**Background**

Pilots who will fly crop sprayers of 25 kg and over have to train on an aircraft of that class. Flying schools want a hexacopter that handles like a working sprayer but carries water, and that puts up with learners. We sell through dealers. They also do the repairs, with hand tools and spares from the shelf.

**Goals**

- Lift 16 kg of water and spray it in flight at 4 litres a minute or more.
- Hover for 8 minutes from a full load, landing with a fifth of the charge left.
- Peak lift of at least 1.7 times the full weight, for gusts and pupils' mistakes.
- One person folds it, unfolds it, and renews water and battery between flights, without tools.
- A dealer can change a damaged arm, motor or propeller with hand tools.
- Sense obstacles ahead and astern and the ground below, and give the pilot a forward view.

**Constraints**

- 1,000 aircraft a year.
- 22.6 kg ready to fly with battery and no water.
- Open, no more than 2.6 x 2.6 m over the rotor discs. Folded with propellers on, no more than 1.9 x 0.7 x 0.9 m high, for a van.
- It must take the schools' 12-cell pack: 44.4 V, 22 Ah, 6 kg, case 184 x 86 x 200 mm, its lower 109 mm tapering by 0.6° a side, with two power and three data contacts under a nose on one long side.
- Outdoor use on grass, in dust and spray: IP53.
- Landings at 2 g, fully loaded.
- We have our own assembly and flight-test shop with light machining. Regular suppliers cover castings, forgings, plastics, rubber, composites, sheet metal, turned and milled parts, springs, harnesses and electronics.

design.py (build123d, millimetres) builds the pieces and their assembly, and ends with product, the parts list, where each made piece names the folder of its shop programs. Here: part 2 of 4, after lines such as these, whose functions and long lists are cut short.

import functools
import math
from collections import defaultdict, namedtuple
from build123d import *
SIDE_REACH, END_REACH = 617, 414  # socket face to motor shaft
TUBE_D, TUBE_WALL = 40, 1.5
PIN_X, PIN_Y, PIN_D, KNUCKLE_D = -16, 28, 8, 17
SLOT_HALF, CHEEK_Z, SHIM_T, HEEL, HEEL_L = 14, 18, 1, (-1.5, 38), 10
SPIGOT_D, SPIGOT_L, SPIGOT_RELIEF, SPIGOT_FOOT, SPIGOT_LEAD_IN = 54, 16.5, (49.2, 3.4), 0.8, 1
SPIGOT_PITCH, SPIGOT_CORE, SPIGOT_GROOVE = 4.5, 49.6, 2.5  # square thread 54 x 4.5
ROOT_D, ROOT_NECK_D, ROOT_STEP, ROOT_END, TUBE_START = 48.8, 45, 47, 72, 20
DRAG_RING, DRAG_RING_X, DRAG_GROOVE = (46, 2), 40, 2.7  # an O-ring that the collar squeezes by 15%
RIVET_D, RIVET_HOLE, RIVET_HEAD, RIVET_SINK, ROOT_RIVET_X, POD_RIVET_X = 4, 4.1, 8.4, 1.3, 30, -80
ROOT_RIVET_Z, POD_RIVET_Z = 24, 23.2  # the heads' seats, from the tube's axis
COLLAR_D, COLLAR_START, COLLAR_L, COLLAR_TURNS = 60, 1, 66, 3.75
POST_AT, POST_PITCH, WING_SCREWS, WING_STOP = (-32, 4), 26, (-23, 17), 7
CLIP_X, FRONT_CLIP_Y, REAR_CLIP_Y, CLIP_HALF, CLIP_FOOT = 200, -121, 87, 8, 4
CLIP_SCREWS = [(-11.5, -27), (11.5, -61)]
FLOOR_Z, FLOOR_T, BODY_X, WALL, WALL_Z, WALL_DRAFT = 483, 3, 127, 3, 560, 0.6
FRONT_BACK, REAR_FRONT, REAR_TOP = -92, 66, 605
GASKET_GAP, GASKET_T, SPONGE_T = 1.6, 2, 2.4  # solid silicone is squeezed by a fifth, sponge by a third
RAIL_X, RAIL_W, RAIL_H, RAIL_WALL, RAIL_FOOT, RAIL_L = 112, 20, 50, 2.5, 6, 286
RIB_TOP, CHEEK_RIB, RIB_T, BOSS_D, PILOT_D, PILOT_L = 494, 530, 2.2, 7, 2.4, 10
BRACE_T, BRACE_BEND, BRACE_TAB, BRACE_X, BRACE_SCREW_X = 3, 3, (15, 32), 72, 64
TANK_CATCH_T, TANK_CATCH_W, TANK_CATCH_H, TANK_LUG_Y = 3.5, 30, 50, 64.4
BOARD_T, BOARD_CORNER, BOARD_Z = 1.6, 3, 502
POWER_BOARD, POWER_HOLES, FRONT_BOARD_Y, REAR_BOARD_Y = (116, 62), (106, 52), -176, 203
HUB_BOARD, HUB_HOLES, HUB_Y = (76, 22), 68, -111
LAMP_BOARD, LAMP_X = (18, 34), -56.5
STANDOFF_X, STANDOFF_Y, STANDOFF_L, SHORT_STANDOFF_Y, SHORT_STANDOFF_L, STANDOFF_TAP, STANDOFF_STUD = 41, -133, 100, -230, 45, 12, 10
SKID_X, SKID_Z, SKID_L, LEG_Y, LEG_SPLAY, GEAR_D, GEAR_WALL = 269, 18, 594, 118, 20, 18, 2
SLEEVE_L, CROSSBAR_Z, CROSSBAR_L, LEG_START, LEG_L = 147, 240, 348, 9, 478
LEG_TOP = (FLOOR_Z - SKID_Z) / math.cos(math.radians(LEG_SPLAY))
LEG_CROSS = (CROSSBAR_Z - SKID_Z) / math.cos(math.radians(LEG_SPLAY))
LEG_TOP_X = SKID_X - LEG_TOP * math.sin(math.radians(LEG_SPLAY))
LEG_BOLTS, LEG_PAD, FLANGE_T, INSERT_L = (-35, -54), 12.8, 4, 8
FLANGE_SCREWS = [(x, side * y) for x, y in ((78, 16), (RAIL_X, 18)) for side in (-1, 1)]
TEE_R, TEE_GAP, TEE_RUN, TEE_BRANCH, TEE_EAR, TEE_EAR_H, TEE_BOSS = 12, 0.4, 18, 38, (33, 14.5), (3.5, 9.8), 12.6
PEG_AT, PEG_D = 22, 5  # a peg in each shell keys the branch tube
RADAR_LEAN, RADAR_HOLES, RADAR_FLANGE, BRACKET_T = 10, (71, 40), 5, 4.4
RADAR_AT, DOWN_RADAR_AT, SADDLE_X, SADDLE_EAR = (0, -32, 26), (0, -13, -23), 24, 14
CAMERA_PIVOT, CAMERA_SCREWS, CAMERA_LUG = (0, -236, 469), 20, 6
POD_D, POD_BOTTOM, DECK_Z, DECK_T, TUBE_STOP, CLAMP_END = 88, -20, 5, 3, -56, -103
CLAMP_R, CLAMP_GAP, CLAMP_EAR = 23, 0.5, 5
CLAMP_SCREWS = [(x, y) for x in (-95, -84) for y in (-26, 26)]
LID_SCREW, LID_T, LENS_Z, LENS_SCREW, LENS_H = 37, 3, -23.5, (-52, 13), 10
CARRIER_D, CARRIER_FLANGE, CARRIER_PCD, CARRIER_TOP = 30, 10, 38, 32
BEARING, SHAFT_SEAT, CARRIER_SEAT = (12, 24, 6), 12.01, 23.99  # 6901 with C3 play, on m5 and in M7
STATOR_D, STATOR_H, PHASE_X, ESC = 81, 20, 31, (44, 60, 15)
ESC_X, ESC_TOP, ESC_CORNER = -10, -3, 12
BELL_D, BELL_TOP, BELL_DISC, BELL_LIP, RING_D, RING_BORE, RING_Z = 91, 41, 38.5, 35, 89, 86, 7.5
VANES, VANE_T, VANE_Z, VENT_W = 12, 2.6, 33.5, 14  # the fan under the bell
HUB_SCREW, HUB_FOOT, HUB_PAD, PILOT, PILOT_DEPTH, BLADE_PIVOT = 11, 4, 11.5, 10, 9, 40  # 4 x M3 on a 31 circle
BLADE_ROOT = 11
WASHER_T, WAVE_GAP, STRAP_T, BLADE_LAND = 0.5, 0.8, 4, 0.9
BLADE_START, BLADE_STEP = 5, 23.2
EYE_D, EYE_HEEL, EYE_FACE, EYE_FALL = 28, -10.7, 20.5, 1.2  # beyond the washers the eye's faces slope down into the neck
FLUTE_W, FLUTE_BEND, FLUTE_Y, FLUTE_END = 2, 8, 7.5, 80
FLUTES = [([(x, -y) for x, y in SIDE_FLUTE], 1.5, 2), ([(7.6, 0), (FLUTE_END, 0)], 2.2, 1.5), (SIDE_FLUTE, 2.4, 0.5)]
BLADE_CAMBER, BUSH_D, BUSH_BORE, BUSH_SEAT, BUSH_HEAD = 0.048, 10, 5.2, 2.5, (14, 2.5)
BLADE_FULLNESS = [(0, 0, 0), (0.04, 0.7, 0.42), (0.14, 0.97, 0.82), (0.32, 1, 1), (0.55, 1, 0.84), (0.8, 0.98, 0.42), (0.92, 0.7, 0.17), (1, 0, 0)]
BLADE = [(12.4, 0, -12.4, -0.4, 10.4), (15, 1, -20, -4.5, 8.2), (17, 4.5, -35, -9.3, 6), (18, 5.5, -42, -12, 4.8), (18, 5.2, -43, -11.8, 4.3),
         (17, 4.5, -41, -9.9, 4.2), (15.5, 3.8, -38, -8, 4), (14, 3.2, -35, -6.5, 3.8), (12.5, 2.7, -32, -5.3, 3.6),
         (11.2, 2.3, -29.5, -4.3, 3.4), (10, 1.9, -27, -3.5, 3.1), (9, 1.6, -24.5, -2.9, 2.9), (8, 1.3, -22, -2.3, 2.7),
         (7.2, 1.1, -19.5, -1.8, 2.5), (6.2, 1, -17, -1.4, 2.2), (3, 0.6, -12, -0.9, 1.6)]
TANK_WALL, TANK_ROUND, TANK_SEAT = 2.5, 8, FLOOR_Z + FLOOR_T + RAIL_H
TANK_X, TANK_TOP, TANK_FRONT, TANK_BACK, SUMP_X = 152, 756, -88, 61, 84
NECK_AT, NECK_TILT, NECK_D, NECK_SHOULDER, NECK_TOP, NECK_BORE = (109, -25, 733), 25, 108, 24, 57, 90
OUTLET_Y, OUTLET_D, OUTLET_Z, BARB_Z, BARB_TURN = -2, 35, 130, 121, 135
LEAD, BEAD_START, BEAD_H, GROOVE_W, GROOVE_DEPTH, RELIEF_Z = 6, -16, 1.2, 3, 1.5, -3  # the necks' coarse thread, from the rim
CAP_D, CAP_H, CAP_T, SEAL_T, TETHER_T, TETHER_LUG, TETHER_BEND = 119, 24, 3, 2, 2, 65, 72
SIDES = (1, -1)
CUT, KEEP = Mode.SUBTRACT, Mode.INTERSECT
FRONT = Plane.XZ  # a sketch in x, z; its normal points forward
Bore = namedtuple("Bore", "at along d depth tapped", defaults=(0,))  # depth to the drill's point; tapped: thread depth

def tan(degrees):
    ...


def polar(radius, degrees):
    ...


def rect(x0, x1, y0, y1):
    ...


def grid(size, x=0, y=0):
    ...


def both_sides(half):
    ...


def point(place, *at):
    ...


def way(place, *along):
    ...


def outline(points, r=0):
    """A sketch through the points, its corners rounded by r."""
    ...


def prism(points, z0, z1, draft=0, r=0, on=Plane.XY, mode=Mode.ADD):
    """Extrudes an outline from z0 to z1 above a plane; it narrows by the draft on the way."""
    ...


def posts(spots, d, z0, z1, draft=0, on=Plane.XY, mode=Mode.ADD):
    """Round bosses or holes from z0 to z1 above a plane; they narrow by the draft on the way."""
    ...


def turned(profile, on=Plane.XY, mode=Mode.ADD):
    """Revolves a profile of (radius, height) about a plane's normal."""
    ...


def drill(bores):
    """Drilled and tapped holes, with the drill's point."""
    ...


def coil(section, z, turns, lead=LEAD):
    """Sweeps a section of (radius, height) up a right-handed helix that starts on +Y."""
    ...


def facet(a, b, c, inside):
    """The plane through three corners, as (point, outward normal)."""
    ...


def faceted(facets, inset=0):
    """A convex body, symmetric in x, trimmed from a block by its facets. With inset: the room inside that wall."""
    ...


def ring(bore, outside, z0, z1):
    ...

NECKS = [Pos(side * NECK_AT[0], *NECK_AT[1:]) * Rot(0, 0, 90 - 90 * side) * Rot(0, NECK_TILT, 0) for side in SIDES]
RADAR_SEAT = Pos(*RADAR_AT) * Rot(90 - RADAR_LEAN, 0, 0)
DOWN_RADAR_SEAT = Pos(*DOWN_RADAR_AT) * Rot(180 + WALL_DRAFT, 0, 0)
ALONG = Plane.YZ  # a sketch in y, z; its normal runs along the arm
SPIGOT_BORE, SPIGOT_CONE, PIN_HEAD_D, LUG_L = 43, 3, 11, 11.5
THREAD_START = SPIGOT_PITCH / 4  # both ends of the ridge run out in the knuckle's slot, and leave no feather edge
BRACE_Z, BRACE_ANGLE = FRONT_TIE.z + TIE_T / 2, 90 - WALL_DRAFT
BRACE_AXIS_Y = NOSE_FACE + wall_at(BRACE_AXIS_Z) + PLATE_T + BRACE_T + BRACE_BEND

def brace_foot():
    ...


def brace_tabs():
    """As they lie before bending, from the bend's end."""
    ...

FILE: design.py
def make_nose_brace():
    """Props the nose socket's upper bolts from the front tie, so that the wall doesn't bend"""
    axis = Axis((0, BRACE_AXIS_Y, BRACE_T + BRACE_BEND), (-1, 0, 0))
    with BuildPart() as tabs:
        extrude(brace_tabs(), BRACE_T)
    with BuildPart() as brace:
        extrude(brace_foot(), BRACE_T)
        revolve(brace.faces().group_by(Axis.Y)[0], axis, BRACE_ANGLE)
        add(tabs.part.rotate(axis, BRACE_ANGLE))
    return brace.part


TONGUE_HALF, CHANNEL_Y = SLOT_HALF - SHIM_T - 0.25, 11.7
FLANGE_EDGE = [(-24, 27), (-23, 14), (-14, 4), (SPIGOT_L + 1, -13)]  # the tongue's flanges span the end wall and carry the heel's blow
ROOT_BORES = [Bore((PIN_X, PIN_Y, TONGUE_HALF), (0, 0, -1), PIN_D + 0.1, 32)]


def root_bores():
    """The cable's way and its channel in the tongue, and the tube's seat: its bond line opens from 0.05 toward the mouth."""
    r, channel = TUBE_D / 2, Plane(Pos(0, CHANNEL_Y, 0) * ALONG.location)
    return [prism(grid((27, 14.8)), SPIGOT_L, TUBE_START, 5, 6, ALONG, Mode.PRIVATE),
            prism(rect(-17.5, 20.4, -9.2, 9.2), PIN_X - 12, SPIGOT_L, 1.8, 1.5, ALONG, Mode.PRIVATE),
            turned([(0, SPIGOT_L), (7.2, SPIGOT_L), (5.6, TUBE_START), (0, TUBE_START)], channel, Mode.PRIVATE),
            turned([(0, TUBE_START), (r + 0.05, TUBE_START), (r + 0.55, ROOT_END - 0.6), (r + 1, ROOT_END), (0, ROOT_END)], ALONG, Mode.PRIVATE)]


def make_arm_root(drilled=True):
    r, neck, face = ROOT_D / 2, ROOT_NECK_D / 2, SPIGOT_L + 1
    with BuildPart() as root:
        prism([*FLANGE_EDGE, (face, r), (HEEL[0], r), HEEL,
               (HEEL[0] - HEEL_L, HEEL[1]), (PIN_X, PIN_Y + KNUCKLE_D / 2 - 0.5)], 0, TONGUE_HALF, WALL_DRAFT)
        split(bisect_by=Plane((SPIGOT_L, 0, TONGUE_HALF), z_dir=(tan(WALL_DRAFT), 0, -1)))  # draft for the side core
        turned([(r - 0.5, 0), (r + 4, HEEL[0] + 0.5), (r + 4, face), (r - 0.5, face)], ALONG, CUT)  # the tongue passes inside the collar
        posts([(PIN_X, PIN_Y)], KNUCKLE_D, 0, TONGUE_HALF, WALL_DRAFT)
        posts([(PIN_X, PIN_Y)], PIN_D - 0.3, TONGUE_HALF, 0, WALL_DRAFT, mode=CUT)
        prism([(-9, 23.2), (-4.6, 23.2), (-4.6, 34.6), (-12, 34.6), (-9, 30.5)], TONGUE_HALF, 1.5, 1, 1, mode=CUT)
        mirror(about=Plane.XY)
        turned([(0, SPIGOT_L), (r, SPIGOT_L), (r, ROOT_STEP), (neck, ROOT_STEP), (neck, ROOT_END - 0.5), (neck - 0.5, ROOT_END), (0, ROOT_END)], ALONG)
        turned(rect(DRAG_RING[0] / 2, r + 1, DRAG_RING_X - DRAG_GROOVE / 2, DRAG_RING_X + DRAG_GROOVE / 2), ALONG, CUT)
        mouth, tip = SPIGOT_BORE / 2 + 0.9, SPIGOT_L - SPIGOT_CONE  # half a cone swings into the spigot and takes the shear
        cone = turned([(mouth - 3, SPIGOT_L), (mouth, SPIGOT_L), (mouth - 1, tip), (mouth - 2.7, tip)], ALONG, Mode.PRIVATE)
        add(cone.split(Plane((SPIGOT_L, 0, 0), z_dir=(tan(5), -1, 0))))
        add(root_bores(), mode=CUT)
        posts([polar(TUBE_D / 2 + 1.05, 60 * k) for k in range(6)], 2, TUBE_START + 2, ROOT_END - 3, on=ALONG)  # beads keep the tube straight in its glue
        for side in SIDES:
            turned([(0, TUBE_D / 2 - 1), (RIVET_HOLE / 2, TUBE_D / 2 - 1), (RIVET_HOLE / 2, ROOT_RIVET_Z - RIVET_SINK), (RIVET_HEAD / 2 + 0.05, ROOT_RIVET_Z),
                    (RIVET_HEAD / 2 + 0.2, r + 1), (0, r + 1)], Plane((ROOT_RIVET_X, 0, 0), (1, 0, 0), (0, 0, side)), CUT)
        drill(ROOT_BORES if drilled else [])
    return root.part


COLLAR_BORE, COLLAR_MAJOR, COLLAR_RELIEF = 50.1, SPIGOT_D + 0.3, (SPIGOT_L + 1, SPIGOT_L + 1 + SPIGOT_PITCH)
COLLAR_HOME = -240  # the angle at which it comes tight


def make_lock_collar(threaded=True):
    """A union nut: it screws onto the socket's spigot, and its shoulder draws the root's face against the spigot's."""
    r, bore, neck = COLLAR_D / 2, COLLAR_BORE / 2, ROOT_NECK_D / 2 + 0.2
    with BuildPart() as collar:
        turned([(SPIGOT_D / 2 + 1, COLLAR_START), (r, COLLAR_START), (r - 0.1, 7), (r - 1, 44), (r - 2, 51), (r - 4.4, COLLAR_L - 1),
                (r - 5.2, COLLAR_L), (neck + 0.25, COLLAR_L), (neck, ROOT_STEP), (bore - 0.4, ROOT_STEP),
                (bore, COLLAR_START + 1.5), (SPIGOT_D / 2 + 0.8, COLLAR_START + 0.7)])
        posts([polar(r + 0.3, 120 * patch + 11 * k) for patch in range(3) for k in range(7)], 5, COLLAR_L, 7, 1.4, mode=CUT)  # three patches of grip flutes
        if threaded:
            flank = THREAD_START + SPIGOT_PITCH * COLLAR_HOME / 360 + SPIGOT_GROOVE - 0.02  # bears behind the spigot's ridge
            for k in range(-1, 4):
                add(coil(rect(bore - 1, COLLAR_MAJOR / 2, 0, SPIGOT_GROOVE), flank + k * SPIGOT_PITCH, 1, SPIGOT_PITCH), mode=CUT)
            posts([(0, 0)], COLLAR_MAJOR + 0.2, *COLLAR_RELIEF, mode=CUT)
    return collar.part


PIN_L, PIN_FIT, PIN_TAP = 2 * CHEEK_Z + 0.2, PIN_D - 0.04, Bore((0, 0, -2 * CHEEK_Z - 0.2), (0, 0, 1), 5, 15, 11.5)
PIN_HEAD_H, PIN_KEY, PIN_KEY_DEPTH = 3, 4, 3.5  # a hexagon key holds the pin while its screw is turned
PIN_KEY_BORE = Bore((0, 0, PIN_HEAD_H), (0, 0, -1), PIN_KEY + 0.1, PIN_KEY_DEPTH + 2.5)


def make_hinge_pin():
    r, head = PIN_FIT / 2, PIN_HEAD_D / 2
    with BuildPart() as pin:
        turned([(0, -PIN_L), (r - 0.4, -PIN_L), (r, 0.4 - PIN_L), (r, 0), (head, 0), (head, PIN_HEAD_H), (0, PIN_HEAD_H)])
        drill([PIN_TAP, PIN_KEY_BORE])
        prism(hexagon(PIN_KEY), PIN_HEAD_H, PIN_HEAD_H - PIN_KEY_DEPTH, mode=CUT)
    return pin.part


def make_hinge_shim():
    return ring(PIN_D + 0.3, 16, 0, SHIM_T)


CLIP_BORES = [Bore((BODY_X - CLIP_X, y, z), (1, 0, 0), 3.4, 6) for y, z in CLIP_SCREWS]
CLIP_MOUTH, CLIP_THROAT = 35, 13


def make_arm_clip(drilled=True):
    """Holds a folded arm: a springy C on a latticed strut."""
    x, r = BODY_X - CLIP_X, TUBE_D / 2 + 0.5
    strut = [(x + 1, -68), (x + 11, -68), (-17, -15), (-23, 4), (-46, -17), (x + 1, -20)]
    with BuildSketch() as cells:
        with Locations((x + 33, -33)):
            with GridLocations(10, 10, 6, 7):
                Rectangle(8, 8)
        add(offset(outline(strut), -2.2, kind=Kind.INTERSECTION, mode=Mode.PRIVATE), mode=KEEP)
        Circle(r + 3.5, mode=CUT)
    with BuildPart() as clip:
        prism(strut, 0, CLIP_HALF, 1, on=FRONT)
        posts([(0, 0)], 2 * r + 7, 0, CLIP_HALF - 0.5, 1, FRONT)
        for side in SIDES:
            prism([(u, side * v) for u, v in ((8, 15), (16, 15), (23, 22), (21.5, 25.5), (13, 21.5), (8, 21))], 0, CLIP_HALF - 0.5, 1, on=FRONT)
        posts([(0, 0)], 2 * r + 0.3, CLIP_HALF + 1, 0, 1, FRONT, CUT)
        gap = CLIP_MOUTH / 2 + 0.15
        prism([(0, -gap), (CLIP_THROAT, -gap), (30, -gap - 8), (30, gap + 8), (CLIP_THROAT, gap), (0, gap)], CLIP_HALF + 1, 0, 1, on=FRONT, mode=CUT)
        for cell in cells.faces():
            if cell.area > 0.75 * cell.outer_wire().length:  # slivers stay solid
                corners = [tuple(edge @ 0)[:2] for edge in cell.outer_wire().order_edges() if edge.length > 0.8]
                prism(corners, CLIP_HALF, 1.5, 1, on=FRONT, mode=CUT)
        prism(rect(x, x + CLIP_FOOT + 0.13, -68.5, -19.5), 0, 15.5, WALL_DRAFT, on=FRONT)
        mirror(about=Plane.XZ)
        drill(CLIP_BORES if drilled else [])
    return clip.part


def make_hose_ring():
    with BuildPart() as clip:
        with BuildSketch():
            Circle(TUBE_D / 2 + 1.6)
            add(outline(rect(-2, 2, -32, -21)))
            add(outline(rect(-8, 8, -27, -24)))
            with Locations((0, -35)):
                Circle(6)
                Circle(4, mode=CUT)  # for the 8 mm spray line
            add(outline(rect(-3, 3, -42, -35)), mode=CUT)
            Circle(TUBE_D / 2 + 0.03, mode=CUT)
        extrude(amount=3, both=True)
    return clip.part


# ======================================================================== Landing gear

LEG_BORES = [*[Bore((0, -GEAR_D / 2, at - LEG_START), (0, 1, 0), 3.2, GEAR_D + 3) for at in (LEG_CROSS, *[LEG_TOP + z for z in LEG_BOLTS])],
             Bore((-GEAR_D / 2, 0, PEG_AT - LEG_START), (1, 0, 0), PEG_D + 0.3, GEAR_D + 3)]
CROSSBAR_PEG = SKID_X - (CROSSBAR_Z - SKID_Z) * tan(LEG_SPLAY) - PEG_AT
CROSSBAR_BORES = [Bore((-GEAR_D / 2, 0, end * CROSSBAR_PEG), (1, 0, 0), PEG_D + 0.3, GEAR_D + 3) for end in SIDES]
SKID_BORES = [Bore((-GEAR_D / 2, 0, end * LEG_Y), (1, 0, 0), 3.2, GEAR_D + 3) for end in SIDES]


def gear_tube(z0, z1, bores=()):
    with BuildPart() as tube:
        add(ring(GEAR_D - 2 * GEAR_WALL, GEAR_D, z0, z1))
        drill(bores)
    return tube.part


def make_leg():
    return gear_tube(0, LEG_L, LEG_BORES)


def make_skid():
    return gear_tube(-SKID_L / 2, SKID_L / 2, SKID_BORES)


def make_crossbar():
    return gear_tube(-CROSSBAR_L / 2, CROSSBAR_L / 2, CROSSBAR_BORES)


def make_skid_sleeve():
    return ring(GEAR_D, 2 * SKID_Z, 0, SLEEVE_L)


LEG_FLANGE, LEG_SOCKET_L = Plane(Rot(0, LEG_SPLAY, 0)), 63
LEG_SOCKET_BORES = [Bore((0, 0, -LEG_SOCKET_L), (0, 0, 1), GEAR_D + 0.25, LEG_SOCKET_L + 12),
                    *[Bore((0, -LEG_PAD, z), (0, 1, 0), 3.2, 2 * LEG_PAD + 3) for z in LEG_BOLTS],
                    *[Bore(LEG_FLANGE.from_local_coords((x - LEG_TOP_X, y, 0)), -LEG_FLANGE.z_dir, 4.5, 6) for x, y in FLANGE_SCREWS]]


def leg_pad(z):
    return LEG_PAD + (z - LEG_BOLTS[0]) * tan(WALL_DRAFT)


def make_leg_socket(drilled=True):
    """Drawn with Z up the leg; the flange lies at the splay angle."""
    with BuildPart() as socket:
        prism(rect(-27, 29, -24, 24), 14, -20, 1, 5)
        split(bisect_by=LEG_FLANGE.offset(-FLANGE_T))
        posts([(0, 0)], 25.6, 8, -LEG_SOCKET_L, WALL_DRAFT)
        prism(rect(-4.5, 4.5, -leg_pad(8), leg_pad(8)), 8, 3 - LEG_SOCKET_L, WALL_DRAFT)
        for y in (-6, 6):
            gusset = [((0, y + s * 1.5, 0), (0, s, -tan(1))) for s in SIDES]
            add(faceted([*gusset, ((24, 0, -8), (1, 0, -0.6)), ((26, 0, 8), (1, 0, -0.02)), ((0, 0, 12), (0, 0, 1)), ((0, 0, -34), (0, 0, -1))]))
        split(bisect_by=LEG_FLANGE, keep=Keep.BOTTOM)
        posts([(0, 0)], GEAR_D - 0.2, 8, -LEG_SOCKET_L, WALL_DRAFT, mode=CUT)
        drill(LEG_SOCKET_BORES if drilled else [])
    return socket.part


def tee_ears(angle):
    return [tuple(point(Rot(0, 0, angle), TEE_EAR[0], side * TEE_EAR[1], 0))[:2] for side in SIDES]


def tee_seats(angle):
    r = GEAR_D / 2
    return [turned(rect(0, r, -60, 60), ALONG, Mode.PRIVATE),
            turned([(0, 0), (r - 1, 0), (r - 1, 7), (r, 9), (r, 90), (0, 90)], Plane(Rot(0, 0, angle) * ALONG.location), Mode.PRIVATE)]


def tee_half(angle):
    """One shell of a split tee: the run lies along X, the branch at the angle to it."""
    branch = Plane(Rot(0, 0, angle) * ALONG.location)
    with BuildPart() as half:
        for on, start, end in ((ALONG, -TEE_RUN, TEE_RUN), (branch, 0, TEE_BRANCH)):
            with BuildPart() as shell:
                posts([(0, 0)], 2 * TEE_R - 0.4 * (start == 0), start, end, on=on)
                for at, side in ((start, 1), (end, -1)):
                    split(bisect_by=Plane(on.z_dir * at, z_dir=on.z_dir * side + (0, 0, -tan(2))))
        for (x, y), high, hole in zip(tee_ears(angle), TEE_EAR_H, (3.3, PILOT_D)):  # one ear takes a screw's head, the other a thread
            prism(grid((9, 11)), 0, high, 2, 4, Plane(Pos(x, y, 0) * Rot(0, 0, angle)))
            posts([(x, y)], hole, 0, TEE_BOSS, mode=CUT)
        posts([(0, 0)], 8, 0, TEE_BOSS, 2)
        add(tee_seats(angle), mode=CUT)
        posts([polar(PEG_AT, angle)], PEG_D, GEAR_D / 2 + 0.5, GEAR_D / 2 - GEAR_WALL - 0.3, 2)
        split(bisect_by=Plane.XY.offset(TEE_GAP))
        posts([(0, 0)], 3.3, 0, TEE_BOSS, mode=CUT)
    return half.part


def make_skid_tee():
    return tee_half(90)


def make_crossbar_tee_a():
    return tee_half(90 - LEG_SPLAY)


def make_crossbar_tee_b():
    return tee_half(90 + LEG_SPLAY)


# ======================================================================== Sensor mounts

BRACKET_BORES = [Bore(point(seat, x, y, 0), way(seat, 0, 0, -1), 3, 8, 6) for seat in (RADAR_SEAT, DOWN_RADAR_SEAT) for x, y in grid(RADAR_HOLES)]

def make_radar_bracket(drilled=True):
    """Drawn about the crossbar's axis: a leaning plate, a shelf under the bar, and two cheeks with saddles."""
    face, shelf = Plane(RADAR_SEAT), Plane(DOWN_RADAR_SEAT)
    ears = grid((2 * SADDLE_X, 2 * SADDLE_EAR))
    with BuildPart() as bracket:
        prism(rect(-40, 40, -40, 62), 42, -24, WALL_DRAFT, 6, FRONT)
        under = (Vector(DOWN_RADAR_AT) + (0, 0, BRACKET_T - 0.3), (0, -tan(WALL_DRAFT), -1))
        add(faceted([(face.origin - face.z_dir * BRACKET_T, face.z_dir), under]), mode=CUT)
        for side in SIDES:
            cheek = prism(grid((4, 100), side * SADDLE_X, 20), 45, TEE_GAP + 0.1, WALL_DRAFT, on=FRONT, mode=Mode.PRIVATE)
            add(cheek.split(Plane((0, -1, 18), z_dir=(0, -1, -0.5))))
            for z in (-6, 24, 34):  # ribs from the cheek to the plate's edge
                prism(grid((15, 2.4), side * (SADDLE_X + 7.5), z), 45, 12, WALL_DRAFT, on=FRONT)
        posts(ears, 9, 45, TEE_GAP, 1, FRONT)
        split(bisect_by=face, keep=Keep.BOTTOM)
        split(bisect_by=shelf, keep=Keep.BOTTOM)
        posts([(0, 0)], GEAR_D, -45, 45, on=ALONG, mode=CUT)
        posts(ears, PILOT_D, 0, TEE_GAP + PILOT_L, on=FRONT, mode=CUT)
        posts(ears, 5, 45, 13, 2, FRONT, CUT)
        drill(BRACKET_BORES if drilled else [])
    return bracket.part


SADDLE_H = 3.5


def make_saddle_cap():
    with BuildPart() as cap:
        posts([(0, 0)], GEAR_D + 5, -6, 6, on=ALONG)
        prism(rect(-6, 6, -20, 20), 0, SADDLE_H)
        prism(rect(-5, 5, -SADDLE_EAR - 4, SADDLE_EAR + 4), TEE_GAP, 14, 2, 3, mode=KEEP)
        posts([(0, 0)], GEAR_D, -7, 7, on=ALONG, mode=CUT)
        posts([(0, side * SADDLE_EAR) for side in SIDES], 3.2, 0, SADDLE_H, mode=CUT)
    return cap.part


CAMERA_DROP, CAMERA_CHEEK = FLOOR_Z - CAMERA_PIVOT[2], 3.5
CAMERA_BORES = [Bore((-CAMERA_LUG - CAMERA_CHEEK, 0, -CAMERA_DROP), (1, 0, 0), 4.2, 23)]


def make_camera_bracket(drilled=True):
    grow = 2 * (CAMERA_DROP - 1) * tan(WALL_DRAFT)
    with BuildPart() as bracket:
        prism(grid((2 * CAMERA_SCREWS + 10, 15)), 0, -3, 2, 4)
        for side in SIDES:
            prism(grid((CAMERA_CHEEK + grow - 0.1, 12), side * (CAMERA_LUG + CAMERA_CHEEK / 2)), -1, -CAMERA_DROP - 6, WALL_DRAFT, 1)
        posts(both_sides([(CAMERA_SCREWS, 0)]), 3.2, 0, -3, mode=CUT)
        drill(CAMERA_BORES if drilled else [])
    return bracket.part


POST_H, POST_D, POST_FLANGE = 46, 15, 4


def make_antenna_post():
    with BuildPart() as post:
        prism(grid((18, POST_PITCH + 9)), 0, POST_FLANGE, 2, 8)
        posts([(0, 0)], POST_D, 1, POST_H, WALL_DRAFT)
        posts([(0, 0)], 10.2, 0, POST_H, WALL_DRAFT, mode=CUT)
        posts([(0, side * POST_PITCH / 2) for side in SIDES], 3.3, 0, POST_FLANGE, mode=CUT)
    return post.part


# ======================================================================== Pods and propellers

DECK_UNDER = DECK_Z - DECK_T
CARRIER_SCREWS = [polar(CARRIER_PCD / 2, 60 + 120 * k) for k in range(3)]
LID_SCREWS = [(0, side * LID_SCREW) for side in SIDES]
LENS_SCREWS = [(LENS_SCREW[0], side * LENS_SCREW[1]) for side in SIDES]
LEAD_Z, LID_DRAINS, DECK_LIP, SPRUE_PAD = ESC_TOP - 6, [(-34, 0), (34, 0)], 1.2, (-32, 0)
POD_BORES = [*[Bore((x, y, -CLAMP_GAP), (0, 0, -1), 3, 11, 8.5) for x, y in CLAMP_SCREWS],
             *[Bore((x, y, POD_BOTTOM), (0, 0, 1), 3, 10, 7.5) for x, y in LID_SCREWS],
             *[Bore((x, y, LENS_Z), (0, 0, 1), 3, 10, 7.5) for x, y in LENS_SCREWS],
             Bore((POD_RIVET_X, 0, -POD_RIVET_Z), (0, 0, 1), RIVET_HOLE, 6)]


def pod_room(mode=CUT):
    with BuildPart() as room:
        posts([(0, 0)], POD_D - 4.6, POD_BOTTOM, DECK_UNDER, 2)
        for side in SIDES:
            prism(grid((9, 18), 0, side * (LID_SCREW + 4.5)), DECK_Z, POD_BOTTOM - 1, 1.5, 3.5, mode=CUT)
            prism(grid((ESC[0] - 10, 5), ESC_X + 3, side * 24), DECK_Z, ESC_TOP, 3, 1, mode=CUT)  # the controller's heat pads
    return add(room.part, mode=mode)


def pod_window(mode=CUT):
    """The leads' way from the tube into the pod"""
    return prism(both_sides([(18, -2.5), (15.5, -10), (9, -11), (7, -17)]), TUBE_STOP - 1, -POD_D / 2 + 8, 1.5, 1.5, ALONG, mode)


def make_pod_base(drilled=True):
    r, split_z = POD_D / 2, -CLAMP_GAP
    with BuildPart() as base:
        posts([(0, 0)], 2 * CLAMP_R, CLAMP_END - 1, -30, on=ALONG)
        prism(rect(CLAMP_END, 0, -40, 40), split_z, -30, 1.5, mode=KEEP)
        prism(rect(-100.5, -78.5, -30.5, 30.5), split_z, split_z - 7, 2, 4)
        prism([(-80, -22), (-25, -35), (-25, 35), (-80, 22)], split_z, split_z - 3.5, 3)
        prism(grid((LAMP_BOARD[0] + 7, LAMP_BOARD[1] + 7), LAMP_X), -8, LENS_Z, 2, 6)
        turned([(0, POD_BOTTOM), (r - 0.5, POD_BOTTOM), (r, split_z), (r - 0.2, DECK_Z), (0, DECK_Z)])
        lip = turned([(r - 3, DECK_Z - 1), (r - 0.4, DECK_Z - 1), (r - 0.6, DECK_Z + DECK_LIP), (r - 2.8, DECK_Z + DECK_LIP)], mode=Mode.PRIVATE)
        add(lip.split(Plane((16, 0, DECK_Z), z_dir=(-1, 0, -3))))  # the air inlet is widest on the side away from the body's spray
        posts([(PHASE_X + 0.5, 0)], 19.5, DECK_Z - 1, DECK_Z + DECK_LIP, 5)  # a coaming keeps rain from the phase leads' hole
        posts([SPRUE_PAD], 6.5, DECK_Z - 1, DECK_Z + DECK_LIP, 5)
        posts([(0, 0)], CARRIER_RIM + 0.6, DECK_Z + 2, DECK_Z, 3, mode=CUT)
        posts([(POD_RIVET_X, 0)], 10, 2 - CLAMP_R, -POD_RIVET_Z, 5)
        pod_room()
        posts([(0, 0)], POD_D + 0.4, POD_BOTTOM - 5, POD_BOTTOM, 3, mode=CUT)  # room for the lid
        posts([(0, 0)], TUBE_D, CLAMP_END - 1, TUBE_STOP, on=ALONG, mode=CUT)
        pod_window()
        posts([(0, 0)], CARRIER_D + 0.4, DECK_Z, DECK_UNDER, 3, mode=CUT)
        posts([(PHASE_X + 0.5, 0)], 15.6, DECK_Z + DECK_LIP, DECK_UNDER, 3, mode=CUT)
        posts(CARRIER_SCREWS, 3.7, DECK_Z, DECK_UNDER, 3, mode=CUT)
        prism(grid((5, 9), LENS_SCREW[0]), LENS_Z, -14, 2, 1.5, mode=CUT)
        posts(LENS_SCREWS, 2.3, LENS_Z, LENS_Z + 6.5, 1.5, mode=CUT)
        drill(POD_BORES if drilled else [])
    return base.part


def clamp_seat(mode=CUT):
    return turned([(0, CLAMP_END - 40), (TUBE_D / 2, CLAMP_END - 40), (TUBE_D / 2, -51.5), (0, -49.5)], ALONG, mode)


def make_pod_clamp():
    with BuildPart() as clamp:
        posts([(0, 0)], 2 * CLAMP_R - 1, CLAMP_END - 1, -40, on=ALONG)
        prism(rect(CLAMP_END, -RING_D / 2 - 2.5, -40, 40), CLAMP_GAP, 30, 3, mode=KEEP)
        prism(rect(-100.5, -78.5, -30.5, 30.5), CLAMP_GAP, CLAMP_EAR, 2, 4)
        posts([(POD_RIVET_X, 0)], 10, CLAMP_R - 2.5, POD_RIVET_Z, 5)
        clamp_seat()
        posts([(POD_RIVET_X, 0)], RIVET_HOLE + 0.2, POD_RIVET_Z, TUBE_D / 2 - 0.5, 1.5, mode=CUT)
        for side in SIDES:  # a window each side of the rivet
            prism(grid((8, 20), POD_RIVET_X + side * 12), CLAMP_R + 1, 14, 4, 3, mode=CUT)
        posts(CLAMP_SCREWS, 3.8, CLAMP_GAP, CLAMP_EAR, 3, mode=CUT)
    return clamp.part


def make_pod_lid(nozzle_seat=False):
    r = POD_D / 2 - 0.5
    with BuildPart() as lid:
        turned([(0, 0), (r, 0), (r - 0.1, -1), (r - 2, -LID_T), (0, -LID_T)])
        if nozzle_seat:
            prism(grid((46, 36), 3), -1, -15, 2, 6)
            prism(grid((40, 30), 3), 0, -12, 2, 3, mode=CUT)
            posts([(-7, 0), (13, 0)], BOSS_D, -13, -4, 1)
            posts([(-7, 0), (13, 0)], PILOT_D, -15, -7, mode=CUT)
            posts([(3, 0)], 2.5, -15, -12, 2, mode=CUT)
        posts(LID_DRAINS, 2.5, -LID_T, 0, 2, mode=CUT)  # drains
        posts(LID_SCREWS, 6.6, -LID_T, -1.5, 3, mode=CUT)
        posts(LID_SCREWS, 3.3, 0, -LID_T, mode=CUT)
    return lid.part


def make_nozzle_lid():
    return make_pod_lid(nozzle_seat=True)


LENS_SEAT = 4


def lens_room(mode=CUT):
    return prism(grid((LAMP_BOARD[0] + 1, LAMP_BOARD[1] + 1), LAMP_X), 0, 2 - LENS_H, 4, 3.5, mode=mode)


def make_lens():
    """Drawn about the motor shaft, with z = 0 on its seat; its two bosses clamp the lamp board."""
    with BuildPart() as lens:
        prism(grid((LAMP_BOARD[0] + 5, LAMP_BOARD[1] + 5), LAMP_X), 0, -LENS_H, 4, 5.5)
        fillet(lens.edges().group_by(Axis.Z)[0], 2.5)
        posts([(LAMP_X + x, side * (LAMP_BOARD[1] / 2 + 2)) for x in (-4, 0, 4) for side in SIDES], 2.6, 0, 3 - LENS_H, 5)  # ribs spread the light
        lens_room()
        for x, y in LENS_SCREWS:
            prism(grid((10, 10), x, y), 1.5 - LENS_H, -BOARD_T, 1, 3.5)
        posts(LENS_SCREWS, 6.4, -LENS_H, -LENS_SEAT, 2, mode=CUT)
        posts(LENS_SCREWS, 3.3, 0, -LENS_H, mode=CUT)
        posts([(LAMP_X, 0)], 2, -LENS_H, 2 - LENS_H, 2, mode=CUT)  # drain
    return lens.part


CARRIER_BORES = [Bore((x, y, CARRIER_FLANGE), (0, 0, -1), 3, 9, 6.5) for x, y in CARRIER_SCREWS]
CARRIER_RIM, CARRIER_WAIST = 45, 21


def make_stator_carrier():
    r, seat, low, high = CARRIER_D / 2 - 0.02, CARRIER_SEAT / 2, DECK_UNDER, CARRIER_TOP
    with BuildPart() as carrier:
        turned([(seat + 0.3, low), (r - 0.3, low), (r, low + 0.3), (r, DECK_Z), (CARRIER_RIM / 2, DECK_Z), (CARRIER_RIM / 2, CARRIER_FLANGE),
                (r, CARRIER_FLANGE), (r, high - 0.5), (r - 0.5, high), (seat + 0.3, high), (seat, high - 0.3), (seat, high - BEARING[2]),
                (CARRIER_WAIST / 2, high - BEARING[2]), (CARRIER_WAIST / 2, low + BEARING[2]), (seat, low + BEARING[2]), (seat, low + 0.3)])
        drill(CARRIER_BORES)
    return carrier.part


SPACER, SPACER_L = (12.2, 15), CARRIER_TOP - DECK_UNDER - 2 * BEARING[2]


def make_bearing_spacer():
    """Stands between the inner rings: the shaft is pressed in against an anvil under the lower one, and no ball is loaded."""
    return ring(*SPACER, 0, SPACER_L)


HUB_SCREWS = grid((2 * HUB_SCREW, 2 * HUB_SCREW))
BELL_BORES = [Bore((x, y, BELL_TOP), (0, 0, -1), 3, 11.5, 9) for x, y in HUB_SCREWS]
SHAFT_HEAD, SHAFT_HEAD_Z, SHAFT_END, SHAFT_TOP, CLIP_GROOVE = 16, BELL_TOP - 1.5, -1.5, BELL_TOP + PILOT_DEPTH - 0.5, (11.5, 1.1)  # DIN 471 groove
BELL_SPIGOT, BELL_UNDER = RING_BORE - 0.06, 31


def make_bell(machined=True):
    """Shut on top against rain. Its vanes draw air up through the stator and throw it out between the feet that carry the flux ring."""
    stock = 0 if machined else 0.5
    bore, r, spigot_r, pad = BEARING[0] / 2 - stock, BELL_D / 2, BELL_SPIGOT / 2 + stock, BELL_DISC - 1.5
    spokes = [Plane(Rot(0, 0, 45 + 360 * k / VANES)) for k in range(VANES)]
    with BuildPart() as bell:
        turned([(bore * machined, CARRIER_TOP - stock), (7.8 - stock, CARRIER_TOP - stock), (8.8, CARRIER_TOP + 1), (10, CARRIER_TOP + 1), (10.4, pad),
                (20, pad), (24, BELL_DISC), (39.8, BELL_DISC), (40.5, BELL_UNDER), (spigot_r - 0.4, BELL_UNDER), (spigot_r, BELL_UNDER + 0.4),
                (spigot_r + stock / 3, BELL_LIP - stock), (RING_D / 2 - 0.2, BELL_LIP - stock), (RING_D / 2, BELL_DISC), (r, BELL_DISC),
                (r - 0.1, BELL_TOP - 1), (r - 2.5, BELL_TOP),
                *([(SHAFT_HEAD / 2 + 0.2, BELL_TOP), (SHAFT_HEAD / 2 + 0.2, SHAFT_HEAD_Z), (bore, SHAFT_HEAD_Z)] if machined
                  else [(bore, BELL_TOP), (bore - 0.4, CARRIER_TOP + 2), (0, CARRIER_TOP + 2)])])
        for k, spoke in enumerate(spokes):
            prism(rect(37, r + 2, -VENT_W / 2, VENT_W / 2), BELL_UNDER - 1, BELL_DISC, 3, on=spoke.rotated((0, 0, 180 / VANES)), mode=CUT)
            prism(rect(25 if k % 3 else 9, 41.5, -VANE_T / 2, VANE_T / 2), BELL_DISC + 0.5, VANE_Z, 3, on=spoke)
        posts(HUB_SCREWS, 7, BELL_DISC, VANE_Z, 3)
        drill(BELL_BORES if machined else [])
    return bell.part


def make_flux_ring():
    return ring(RING_BORE, RING_D, RING_Z, BELL_LIP)


SHAFT_PRESS, PILOT_FIT = BEARING[0] + 0.025, PILOT - 0.02  # the pilot in the hub shares the propeller's moments with the bell's seat


def make_motor_shaft():
    r, press, groove = SHAFT_SEAT / 2, SHAFT_PRESS / 2, CLIP_GROOVE[0] / 2
    with BuildPart() as shaft:
        turned([(0, SHAFT_END), (r - 0.5, SHAFT_END), (r, SHAFT_END + 0.5), (r, DECK_UNDER - CLIP_GROOVE[1]), (groove, DECK_UNDER - CLIP_GROOVE[1]),
                (groove, DECK_UNDER), (r, DECK_UNDER), (r, CARRIER_TOP), (press, CARRIER_TOP + 0.3), (press, SHAFT_HEAD_Z),
                (SHAFT_HEAD / 2, SHAFT_HEAD_Z), (SHAFT_HEAD / 2, BELL_TOP - 0.1), (PILOT_FIT / 2, BELL_TOP - 0.1),
                (PILOT_FIT / 2, SHAFT_TOP - 0.5), (PILOT_FIT / 2 - 0.5, SHAFT_TOP), (0, SHAFT_TOP)])
    return shaft.part


PIVOTS = both_sides([(BLADE_PIVOT, 0)])
HUB_TOP = HUB_PAD + WAVE_GAP + BLADE_ROOT + 2 * WASHER_T  # the strap's seat; a wave washer takes up the stack and sets the blade's friction
HUB_RECESS, HUB_RECESS_Y = (26, 6), 9
HUB_TAP = 10  # the thread for the strap's middle screw
BUSH_FIT, BUSH_L = BUSH_D - 0.02, BUSH_SEAT + HUB_TOP - HUB_PAD + STRAP_T


def hub_outlines():
    """The hub's three steps, from the foot up."""
    with BuildSketch() as bar:
        Rectangle(2 * BLADE_PIVOT, 15)
        with Locations(*PIVOTS):
            Circle(10.5)
        fillet([v for v in bar.vertices() if abs(v.Y) > 1], 4)
    with BuildSketch() as foot:
        add(bar.sketch)
        RectangleRounded(2 * HUB_SCREW + 10, 2 * HUB_SCREW + 10, 4)
        fillet([v for v in foot.vertices() if abs(v.X) < 20 and abs(v.Y) < 8], 4)
    return [(foot.sketch, HUB_FOOT), (bar.sketch, HUB_PAD), (outline(grid((43, 15)), 4), HUB_TOP)]


def make_hub():
    with BuildPart() as hub:
        for sketch, height in hub_outlines():
            extrude(sketch, height)
        with BuildSketch(Plane.XY.offset(HUB_PAD)):
            with Locations(*[(0, side * HUB_RECESS_Y) for side in SIDES]):
                SlotCenterToCenter(*HUB_RECESS)
        extrude(amount=HUB_TOP, mode=CUT)
        posts(HUB_SCREWS, 3.3, 0, HUB_FOOT, mode=CUT)
        posts(PIVOTS, 5, 0, HUB_PAD, mode=CUT)
        posts(PIVOTS, BUSH_D, HUB_PAD, HUB_PAD - BUSH_SEAT, mode=CUT)
        posts([(0, 0)], PILOT, 0, PILOT_DEPTH, mode=CUT)
        drill([Bore((0, 0, HUB_TOP), (0, 0, -1), 4, HUB_TOP, HUB_TAP)])
    return hub.part


def make_strap(reamed=True):
    with BuildPart() as strap:
        with BuildSketch():
            add(hub_outlines()[1][0])
            Circle(9.5)
            with Locations(*PIVOTS):
                Circle(BUSH_D / 2 if reamed else BUSH_D / 2 - 0.4, mode=CUT)
            with Locations(*both_sides([(19, 0)])):
                SlotOverall(18, 6, mode=CUT)
            Circle(2.2, mode=CUT)
        extrude(amount=STRAP_T)
    return strap.part


def make_blade_washer():
    return ring(BUSH_D + 0.3, 20, 0, WASHER_T)


def make_blade_bush():
    """The blade's pivot. Seated in hub and strap, it bears the 1.8 kN pull in double shear; its bolt clamps it solid and is not bent."""
    r, head, bore = BUSH_FIT / 2, BUSH_HEAD[0] / 2, BUSH_BORE / 2
    with BuildPart() as bush:
        turned([(bore, 0), (r - 0.3, 0), (r, 0.3), (r, BUSH_L), (head, BUSH_L), (head, BUSH_L + BUSH_HEAD[1]), (bore, BUSH_L + BUSH_HEAD[1])])
    return bush.part


def blade_arch(x, chord, u):
    """The camber line's height over the chord, at the share u of its length."""
    return BLADE_CAMBER * chord * 4 * u * (1 - u) * min(1, max(0, x - BLADE_START) / (3 * BLADE_STEP))


def blade_section(x, y0, z0, y1, z1, thick):
    """An aerofoil on the chord from the leading edge (y0, z0) to the trailing edge, with a land at both."""
    fullness = [(u, oval + (foil - oval) * min(1, (x - BLADE_START) / (2 * BLADE_STEP))) for u, oval, foil in BLADE_FULLNESS]
    above = min(0.5 + x / 300, 0.85)
    upper, lower = [[(y0 + (y1 - y0) * u, z0 + (z1 - z0) * u + blade_arch(x, y0 - y1, u) + side * (BLADE_LAND / 2 + share * (thick - BLADE_LAND) * f))
                     for u, f in fullness] for side, share in ((1, above), (-1, 1 - above))]
    steps = [math.sqrt(u) for u, f in fullness]
    edges = [Edge.make_spline([Vector(x, y, z) for y, z in line], parameters=steps) for line in (upper, lower)]
    lands = [Edge.make_line((x, *upper[k]), (x, *lower[k])) for k in (0, -1)]
    return Face(Wire([edges[0], lands[1], edges[1], lands[0]]))


def blade_flute(path, floor, fall):
    """Cores the root from below, against voids, and leaves ribs along the span; it runs out where the blade grows thin."""
    below = -BLADE_ROOT / 2 - 0.5
    with BuildPart() as flute:
        with BuildSketch(Plane.XY.rotated((0, fall, 0)).offset(below)):
            with BuildLine(mode=Mode.PRIVATE) as run:
                if len(path) > 2:
                    FilletPolyline(*path, radius=FLUTE_BEND)
                else:
                    Line(*path)
            SlotArc(run.wire(), FLUTE_W)
        extrude(amount=floor - below, taper=1.5)
        fillet(flute.faces().sort_by(Axis.Z)[-1].edges(), 0.6)
    return add(flute.part, mode=CUT)


def make_blade_ccw():
    half = [(0, BLADE_ROOT / 2), (EYE_FACE / 2, BLADE_ROOT / 2), (EYE_D / 2 - 0.3, BLADE_ROOT / 2 - EYE_FALL), (EYE_D / 2, 0.2)]
    with BuildPart() as blade:
        loft([blade_section(BLADE_START + k * BLADE_STEP, *row) for k, row in enumerate(BLADE)], clean=False)
        turned([*[(r, -z) for r, z in half], *reversed(half)])
        prism([(EYE_HEEL, 0), (EYE_HEEL + 0.2, BLADE_ROOT), (-EYE_D, 0), (EYE_HEEL + 0.2, -BLADE_ROOT)], -EYE_D, EYE_D, on=FRONT, mode=CUT)  # gate flat
        posts([(0, 0)], BUSH_D + 0.2, -BLADE_ROOT, BLADE_ROOT, mode=CUT)
        for flute in FLUTES:
            blade_flute(*flute)
    return blade.part


def make_blade_cw():
    with BuildPart() as blade:
        mirror(make_blade_ccw(), Plane.XZ)
    return blade.part


# ======================================================================== Tank

def parted(at, normal):
    """A face along the mould's pull becomes two that lean away from the parting line."""
    return [(at, Vector(normal).normalized() + (0, side * tan(1.2), 0)) for side in SIDES]


def neck_bead(d, rim):
    r = d / 2
    add(rim * coil([(r - 0.6, -1.2), (r + BEAD_H, -0.5), (r + BEAD_H, 0.5), (r - 0.6, 1.2)], BEAD_START, 1.5))


GROOVE_FLANK = BEAD_START - 0.9  # bears under the bead


def cap_groove(d, rim):
    """The cap's thread, from its mouth to a relief under the seal."""
    section = rect(d / 2 - 1, d / 2 + GROOVE_DEPTH, 0, GROOVE_W)
    for k in range(-1, 3):
        add(rim * coil(section, GROOVE_FLANK + k * LEAD, min(1, (RELIEF_Z - GROOVE_FLANK) / LEAD - k)), mode=CUT)
    posts([(0, 0)], d + 2 * GROOVE_DEPTH + 0.2, RELIEF_Z - 0.5, RELIEF_Z + GROOVE_W + 0.5, on=Plane(rim), mode=CUT)


OUTLET_RIM = Pos(0, 0, OUTLET_Z) * Rot(180, 0, 0)
BLEND = 2  # the radius where necks, handle and sump meet the body


def neck_profile(wall):
    r = NECK_D / 2
    with BuildSketch() as profile:
        add(outline(both_sides([(r + 3, -45), (r + 3, NECK_SHOULDER - 1.5), (r, NECK_SHOULDER + 1.5), (r, NECK_TOP)]), 4.8))
        if wall:
            offset(amount=-wall)
        split(bisect_by=Plane.YZ)
    return Plane.XZ * profile.sketch


@functools.cache
def tank_body(wall=0):
    """The tank as blown, with closed necks; with wall, the room inside it."""
    y, middle = NECK_AT[1], (0, -30, 650)
    peak, brow, crown, temple, shoulder, hip = (0, -166, 694), (77, -155, 676), (0, -119, 752), (74, -96, 747), (TANK_X, -86, 713), (TANK_X, -68, 596)
    head = [facet(peak, brow, crown, middle), facet(brow, shoulder, temple, middle), facet(brow, shoulder, hip, middle),
            facet(peak, (0, TANK_FRONT, 556), (50, TANK_FRONT, 556), middle), ((0, TANK_BACK, 0), (0, 1, 0)),
            ((TANK_X, 28, 0), (1, 1, 0)), ((0, TANK_BACK, 722), (0, 1, 1)),
            *parted((TANK_X, y, 0), (1, 0, 0)), *parted((TANK_X, y, 596), (2, 0, -1)), ((0, 0, TANK_SEAT), (0, 0, -1)),
            *parted((0, y, TANK_TOP), (0, 0, 1)), *parted(NECK_AT, way(NECKS[0], 0, 0, 1))]
    sump = [*parted((SUMP_X, OUTLET_Y, 0), (1, 0, 0)), ((0, TANK_FRONT, 0), (0, -1, 0)), ((0, TANK_BACK - 13, 0), (0, 1, 0)),
            ((SUMP_X, -70, 0), (1, -1, 0)), ((SUMP_X, 36, 0), (1, 1, 0)), ((0, 0, 620), (0, 0, 1)),
            ((SUMP_X, 0, 198), (0.6, 0, -1)), ((0, TANK_FRONT, 206), (0, -0.68, -1)), ((0, TANK_BACK, 194), (0, 0.8, -1))]
    waist = [*parted((RAIL_X - RAIL_W / 2 - 1, OUTLET_Y, 0), (1, 0, 0)), ((0, OUTLET_Y - 45, 0), (0.3, -1, 0)), ((0, OUTLET_Y + 45, 0), (0.2, 1, 0)),
             ((0, 0, 580), (0, 0, 1)), *parted((SUMP_X, OUTLET_Y, FLOOR_Z + 8), (1, 0, -1))]  # centres the tank between the rails
    with BuildPart() as handle:
        with BuildLine(FRONT.offset(-y)) as bow:
            FilletPolyline((-38, 740), (-46, 802), (46, 802), (38, 740), radius=16)
        with BuildSketch(Plane(bow.line @ 0, (0, 1, 0), bow.line % 0)):
            RectangleRounded(26 - 2 * wall, 22 - 2 * wall, TANK_ROUND - wall)
        sweep()
    with BuildPart() as neck:
        revolve(neck_profile(wall), Axis.Z)
    head, sump, waist = [faceted(facets, TANK_ROUND).offset_3d([], TANK_ROUND - wall, kind=Kind.ARC) for facets in (head, sump, waist)]
    outlet = Solid.make_cylinder(OUTLET_D / 2 - wall, 60, Plane((0, OUTLET_Y, OUTLET_Z - wall)))
    with BuildPart() as body:
        add(head)
        for limb in (sump, waist, handle.part, *[place * neck.part for place in NECKS], outlet):
            before = body.part
            add(limb)
            fillet(new_edges(before, limb, combined=body.part), BLEND + wall)
        # A stiffening flute in front; on the parting line, beads in place of flutes
        for x, fy, r, mode in ((0, TANK_FRONT - 44, 50 + wall, CUT), *[(side * (SUMP_X - 47), OUTLET_Y, 50 - wall, Mode.ADD) for side in SIDES]):
            turned([(0, 215), (r - 9, 215), (r, 245), (r, 474), (r - 9, 504), (0, 504)], Plane((x, fy, 0), (0, -1, 0), (0, 0, 1)), mode)
        for place in NECKS:  # a buttress under each neck
            turned([(0, -44), (22 - wall, -44), (22 - wall, 13 - wall / 2), (16 - wall, 19 - wall / 2), (0, 19 - wall / 2)], Plane(place * Pos(39, 0, 0) * Rot(0, 0, 180)))
        ledge = REAR_TOP + TANK_CATCH_H  # the lug under the catch
        before = body.part
        lug = add(faceted([((0, TANK_LUG_Y, 0), (0, 1, 0)), ((0, TANK_BACK - 10, 0), (0, -1, 0)), ((0, TANK_BACK, ledge), (0, tan(2), 1)),
                           ((TANK_CATCH_W / 2 + 3, TANK_LUG_Y, 0), (1, 1, 0)), ((0, TANK_LUG_Y, ledge - 10), (0, 3, -1))], wall))
        fillet(new_edges(before, lug, combined=body.part), 0.5 + wall)
        if not wall:
            for place in NECKS:
                neck_bead(NECK_D, place * Pos(0, 0, NECK_TOP))
            neck_bead(OUTLET_D, Pos(0, OUTLET_Y, 0) * OUTLET_RIM)
    return body.part


def make_tank():
    with BuildPart() as tank:
        add(tank_body())
        add(tank_body(TANK_WALL), mode=CUT)
        for neck in NECKS:
            posts([(0, 0)], NECK_BORE, NECK_TOP - 6, NECK_TOP + 6, on=Plane(neck), mode=CUT)
    return tank.part


CAP_Z, VENT_D = NECK_TOP + GASKET_GAP, 8  # the cap squeezes its sponge seal by a third, with 4 N m


def make_filler_cap(threaded=True):
    """z = 0 is the face that bears on the seal."""
    r, bore, low = CAP_D / 2, NECK_D / 2, CAP_T - CAP_H
    with BuildPart() as cap:
        turned([(VENT_D / 2, 0), (bore + 0.25, 0), (bore + 0.45, low + 1), (bore + 1, low), (r, low), (r - 0.5, CAP_T - 1.5), (r - 2, CAP_T), (r - 12, CAP_T),
                (r - 13, CAP_T - 0.7), (14, CAP_T - 0.7), (13, CAP_T), (VENT_D / 2, CAP_T)])
        posts([polar(r + 22.6, 15 + 30 * k) for k in range(12)], 50, CAP_T + 1, low + 3, 1.5, mode=CUT)
        for k in range(1, 4):
            prism(rect(12, 38, -1.2, 1.2), 1, CAP_T + 1.5, 3, on=Plane(Rot(0, 0, 90 * k)))
        if threaded:
            cap_groove(NECK_D, Pos(0, 0, NECK_TOP - CAP_Z))
    return cap.part


RING_H, RING_LUG = 13, 8


def neck_window(side, mode=CUT):
    return prism(grid((33, 6), 0, RING_H / 2), side * 95, side * 48, 1, 2, FRONT, mode)


def ring_bore(mode=CUT):
    return turned([(0, 0), (NECK_D / 2 + BEAD_H + 0.35, 0), (NECK_D / 2 + BEAD_H + 0.2, RING_H), (0, RING_H)], mode=mode)


def make_neck_ring():
    r = NECK_D / 2
    with BuildPart() as collar:
        prism(rect(r, TETHER_LUG + 3.5, -3, 3), 0, RING_LUG, 1, 2.5)
        posts([(0, 0)], NECK_D + 10, 0, RING_H, 1)
        ring_bore()
        posts([(TETHER_LUG, 0)], PILOT_D, 0, RING_LUG, mode=CUT)
        for side in SIDES:
            neck_window(side)
    return collar.part


TETHER_W, TETHER_SPAN, TETHER_EYE = 10, CAP_Z + CAP_T - NECK_SHOULDER, 22


def make_tether():
    """A rubber strap from under the neck ring's lug, round, and back over the cap."""
    r = TETHER_SPAN / 2
    with BuildPart() as strap:
        posts([(TETHER_BEND, r)], 2 * (r + TETHER_T), -TETHER_W / 2, TETHER_W / 2, on=FRONT)
        posts([(TETHER_BEND, r)], 2 * r, -TETHER_W, TETHER_W, on=FRONT, mode=CUT)
        split(bisect_by=Plane.YZ.offset(TETHER_BEND))
        prism(rect(TETHER_LUG - 5, TETHER_BEND, -TETHER_W / 2, TETHER_W / 2), -TETHER_T, 0)
        prism(rect(0, TETHER_BEND, -TETHER_W / 2, TETHER_W / 2), TETHER_SPAN, TETHER_SPAN + TETHER_T)
        posts([(0, 0)], TETHER_EYE, TETHER_SPAN, TETHER_SPAN + TETHER_T)
        posts([(0, 0)], VENT_D + 0.5, r, 3 * r, mode=CUT)
        posts([(TETHER_LUG, 0)], 3.2, -TETHER_T, 0, mode=CUT)
    return strap.part


VENT_GRIP = -TETHER_T - CAP_T - 0.1


def make_vent_plug():
    """Snaps through the tether's eye and the cap; air comes in through the valve in its bore."""
    r, grip = VENT_D / 2 - 0.1, VENT_GRIP
    with BuildPart() as plug:
        turned([(1, 3), (13, 3), (13.95, 1), (14, 0), (r, 0), (r, grip), (r + 0.5, grip), (r - 0.6, grip - 3), (2.2, grip - 3), (2, 1), (1, 1)])
    return plug.part


OUTLET_LOW, OUTLET_HIGH, OUTLET_FLATS, BARB_L, BARB_BORE, HOSE_D = 112, 149, 42, 18, 6.4, 12
OUTLET_SEAT = OUTLET_Z - 0.8 * SEAL_T
BARB = Plane((OUTLET_FLATS / 2, 0, BARB_Z), (0, 1, 0), (1, 0, 0))


def barb_bore(mode=CUT):
    return turned([(0, -6), (BARB_BORE / 2 - 0.1, -6), (BARB_BORE / 2 + 0.15, BARB_L), (0, BARB_L)], BARB, mode)


def make_outlet_cap(threaded=True):
    r = OUTLET_D / 2
    with BuildPart() as cap:
        for z in (OUTLET_HIGH, OUTLET_LOW):
            prism([polar(OUTLET_FLATS / math.sqrt(3), 30 + 60 * k) for k in range(6)], BARB_Z, z, WALL_DRAFT, 16)
        turned([(0, -2), (HOSE_D / 2, -2), (HOSE_D / 2, BARB_L - 1), (HOSE_D / 2 - 0.7, BARB_L), (0, BARB_L)], BARB)  # stem for a 12 mm push-in fitting
        turned([(0, OUTLET_LOW + 3), (r - 1.7, OUTLET_LOW + 3), (r - 1.5, OUTLET_SEAT), (r + 0.25, OUTLET_SEAT), (r + 0.45, OUTLET_HIGH - 0.5),
                (r + 1, OUTLET_HIGH), (0, OUTLET_HIGH)], mode=CUT)
        barb_bore()
        if threaded:
            cap_groove(OUTLET_D, Rot(0, 0, -BARB_TURN) * OUTLET_RIM)
    return cap.part


def make_cap_seal():
    return ring(NECK_BORE, NECK_D + 1, 0, SPONGE_T)  # tight in the cap, behind its thread

def make_outlet_seal():
    return ring(OUTLET_D - 7, OUTLET_D - 0.4, 0, SEAL_T)


# ======================================================================== Boards

def bare_board(size, holes):
    with BuildPart() as board:
        with BuildSketch():
            RectangleRounded(*size, BOARD_CORNER)
            with Locations(*holes):
                Circle(1.6, mode=CUT)
        extrude(amount=BOARD_T)
    return board.part


TERMINALS, TERMINAL_H = [(-40, 0), (-21, 0)], 2.5  # M5 studs for the battery leads' ring lugs
LAMP_HOLES = [(x - LAMP_X, y) for x, y in LENS_SCREWS]


def make_power_board():
    return bare_board(POWER_BOARD, grid(POWER_HOLES))


def make_hub_board():
    return bare_board(HUB_BOARD, both_sides([(HUB_HOLES / 2, 0)]))


def make_lamp_board():
    return bare_board(LAMP_BOARD, LAMP_HOLES)


# ======================================================================== Bought parts

HEADS = {"ISO4762": {3: (5.5, 3, 2.5), 4: (7, 4, 3), 5: (8.5, 5, 4)}, "ISO7380": {3: (5.7, 1.65, 2), 4: (7.6, 2.2, 2.5), 5: (9.5, 2.75, 3)}, "TAPPING": {2.9: (5.5, 2.4, 2)}}
NUTS = {3: (5.5, 2.4, 4), 4: (7, 3.2, 5)}


def hexagon(flats):
    return [polar(flats / math.sqrt(3), 60 * k) for k in range(6)]


def make_screw(standard, d, length):
    head, high, key = HEADS[standard][d]
    crown = [(head / 2, high - 0.3), (head / 2 - 0.3, high)] if standard == "ISO4762" else [(head / 2, 0.25 * high), (0.42 * head, 0.7 * high), (0.28 * head, high)]
    with BuildPart() as screw:
        turned([(0, -length), (d / 2 - 0.4, -length), (d / 2, 0.4 - length), (d / 2, 0), (head / 2, 0), *crown, (0, high)])
        prism(hexagon(key), high, 0.4 * high, mode=CUT)
    return screw.part


def make_lock_nut(d):
    flats, steel, high = NUTS[d]
    with BuildPart() as nut:
        prism(hexagon(flats), 0, steel)
        posts([(0, 0)], flats - 0.4, steel, high, 10)
        posts([(0, 0)], d, 0, high, mode=CUT)
    return nut.part


def make_standoff(length, stud=0):
    with BuildPart() as standoff:
        prism(hexagon(7), 0, length)
        posts([(0, 0)], 4, length, length - STANDOFF_TAP, mode=CUT)
        if stud:
            posts([(0, 0)], 4, 0, -stud)
        else:
            posts([(0, 0)], 4, 0, STANDOFF_TAP, mode=CUT)
    return standoff.part


SHOULDER = (4, 6)


def make_shoulder_screw():
    r, high = SHOULDER[0] / 2, SHOULDER[1]
    with BuildPart() as screw:
        turned([(0, -7), (1.2, -7), (1.5, -6.7), (1.5, -1.5), (1.1, -1.5), (1.1, 0), (r, 0), (r, high), (3.5, high), (3.5, high + 3), (0, high + 3)])
        prism(hexagon(2), high + 3, high + 1.5, mode=CUT)
    return screw.part


def make_rivet(seat, sunk=False):
    """A blind rivet as set in an arm tube, its head at the distance seat from the tube's axis."""
    r, head, grip = RIVET_D / 2, RIVET_HEAD / 2, seat - TUBE_D / 2 + TUBE_WALL + 0.1
    crown = [(r, -RIVET_SINK), (head, 0), (1.1, 0)] if sunk else [(r, 0), (head, 0), (head, 0.5), (2.6, 1.3), (1.1, 1.6)]
    with BuildPart() as rivet:
        turned([(0, -grip - RIVET_D), (r, -grip - RIVET_D), (1.45 * r, -grip - 1.6), (1.3 * r, -grip - 0.3), (r, -grip), *crown, (1.1, -1), (0, -1)])
    return rivet.part


def make_drag_ring():
    with BuildPart() as o_ring:
        Torus(sum(DRAG_RING) / 2, DRAG_RING[1] / 2)
    return o_ring.part


def make_grommet(hole, bore, panel):
    r, lip = hole / 2, hole / 2 + 1.2
    with BuildPart() as grommet:
        turned([(bore / 2 + 1, -2), (lip - 1, -2), (lip, 0), (r, 0), (r, panel), (lip, panel), (lip - 1, panel + 2), (bore / 2 + 1, panel + 2),
                (bore / 2, panel), (bore / 2, 0)])
    return grommet.part


def make_circlip():
    with BuildPart() as clip:
        posts([(-0.3, 0)], 14.5, 0, 1)
        prism(rect(4, 9, -3.9, 3.9), 0, 1, r=1.5)
        posts([(0, 0)], CLIP_GROOVE[0], 0, 1, mode=CUT)
        posts([(7.2, side * 2.2) for side in SIDES], 1.7, 0, 1, mode=CUT)
        prism(rect(0, 10, -0.6, 0.6), 0, 1, mode=CUT)
    return clip.part


def make_arm_tube(reach):
    """Bought cut and jig-drilled: its rivet holes set the motor upright."""
    with BuildPart() as tube:
        add(ring(TUBE_D - 2 * TUBE_WALL, TUBE_D, TUBE_START, reach + TUBE_STOP))
        posts([(0, ROOT_RIVET_X)], RIVET_HOLE, -TUBE_D, TUBE_D, on=FRONT, mode=CUT)
        posts([(0, reach + POD_RIVET_X)], RIVET_HOLE, -TUBE_D, TUBE_D, on=FRONT if reach == SIDE_REACH else ALONG, mode=CUT)
    return tube.part
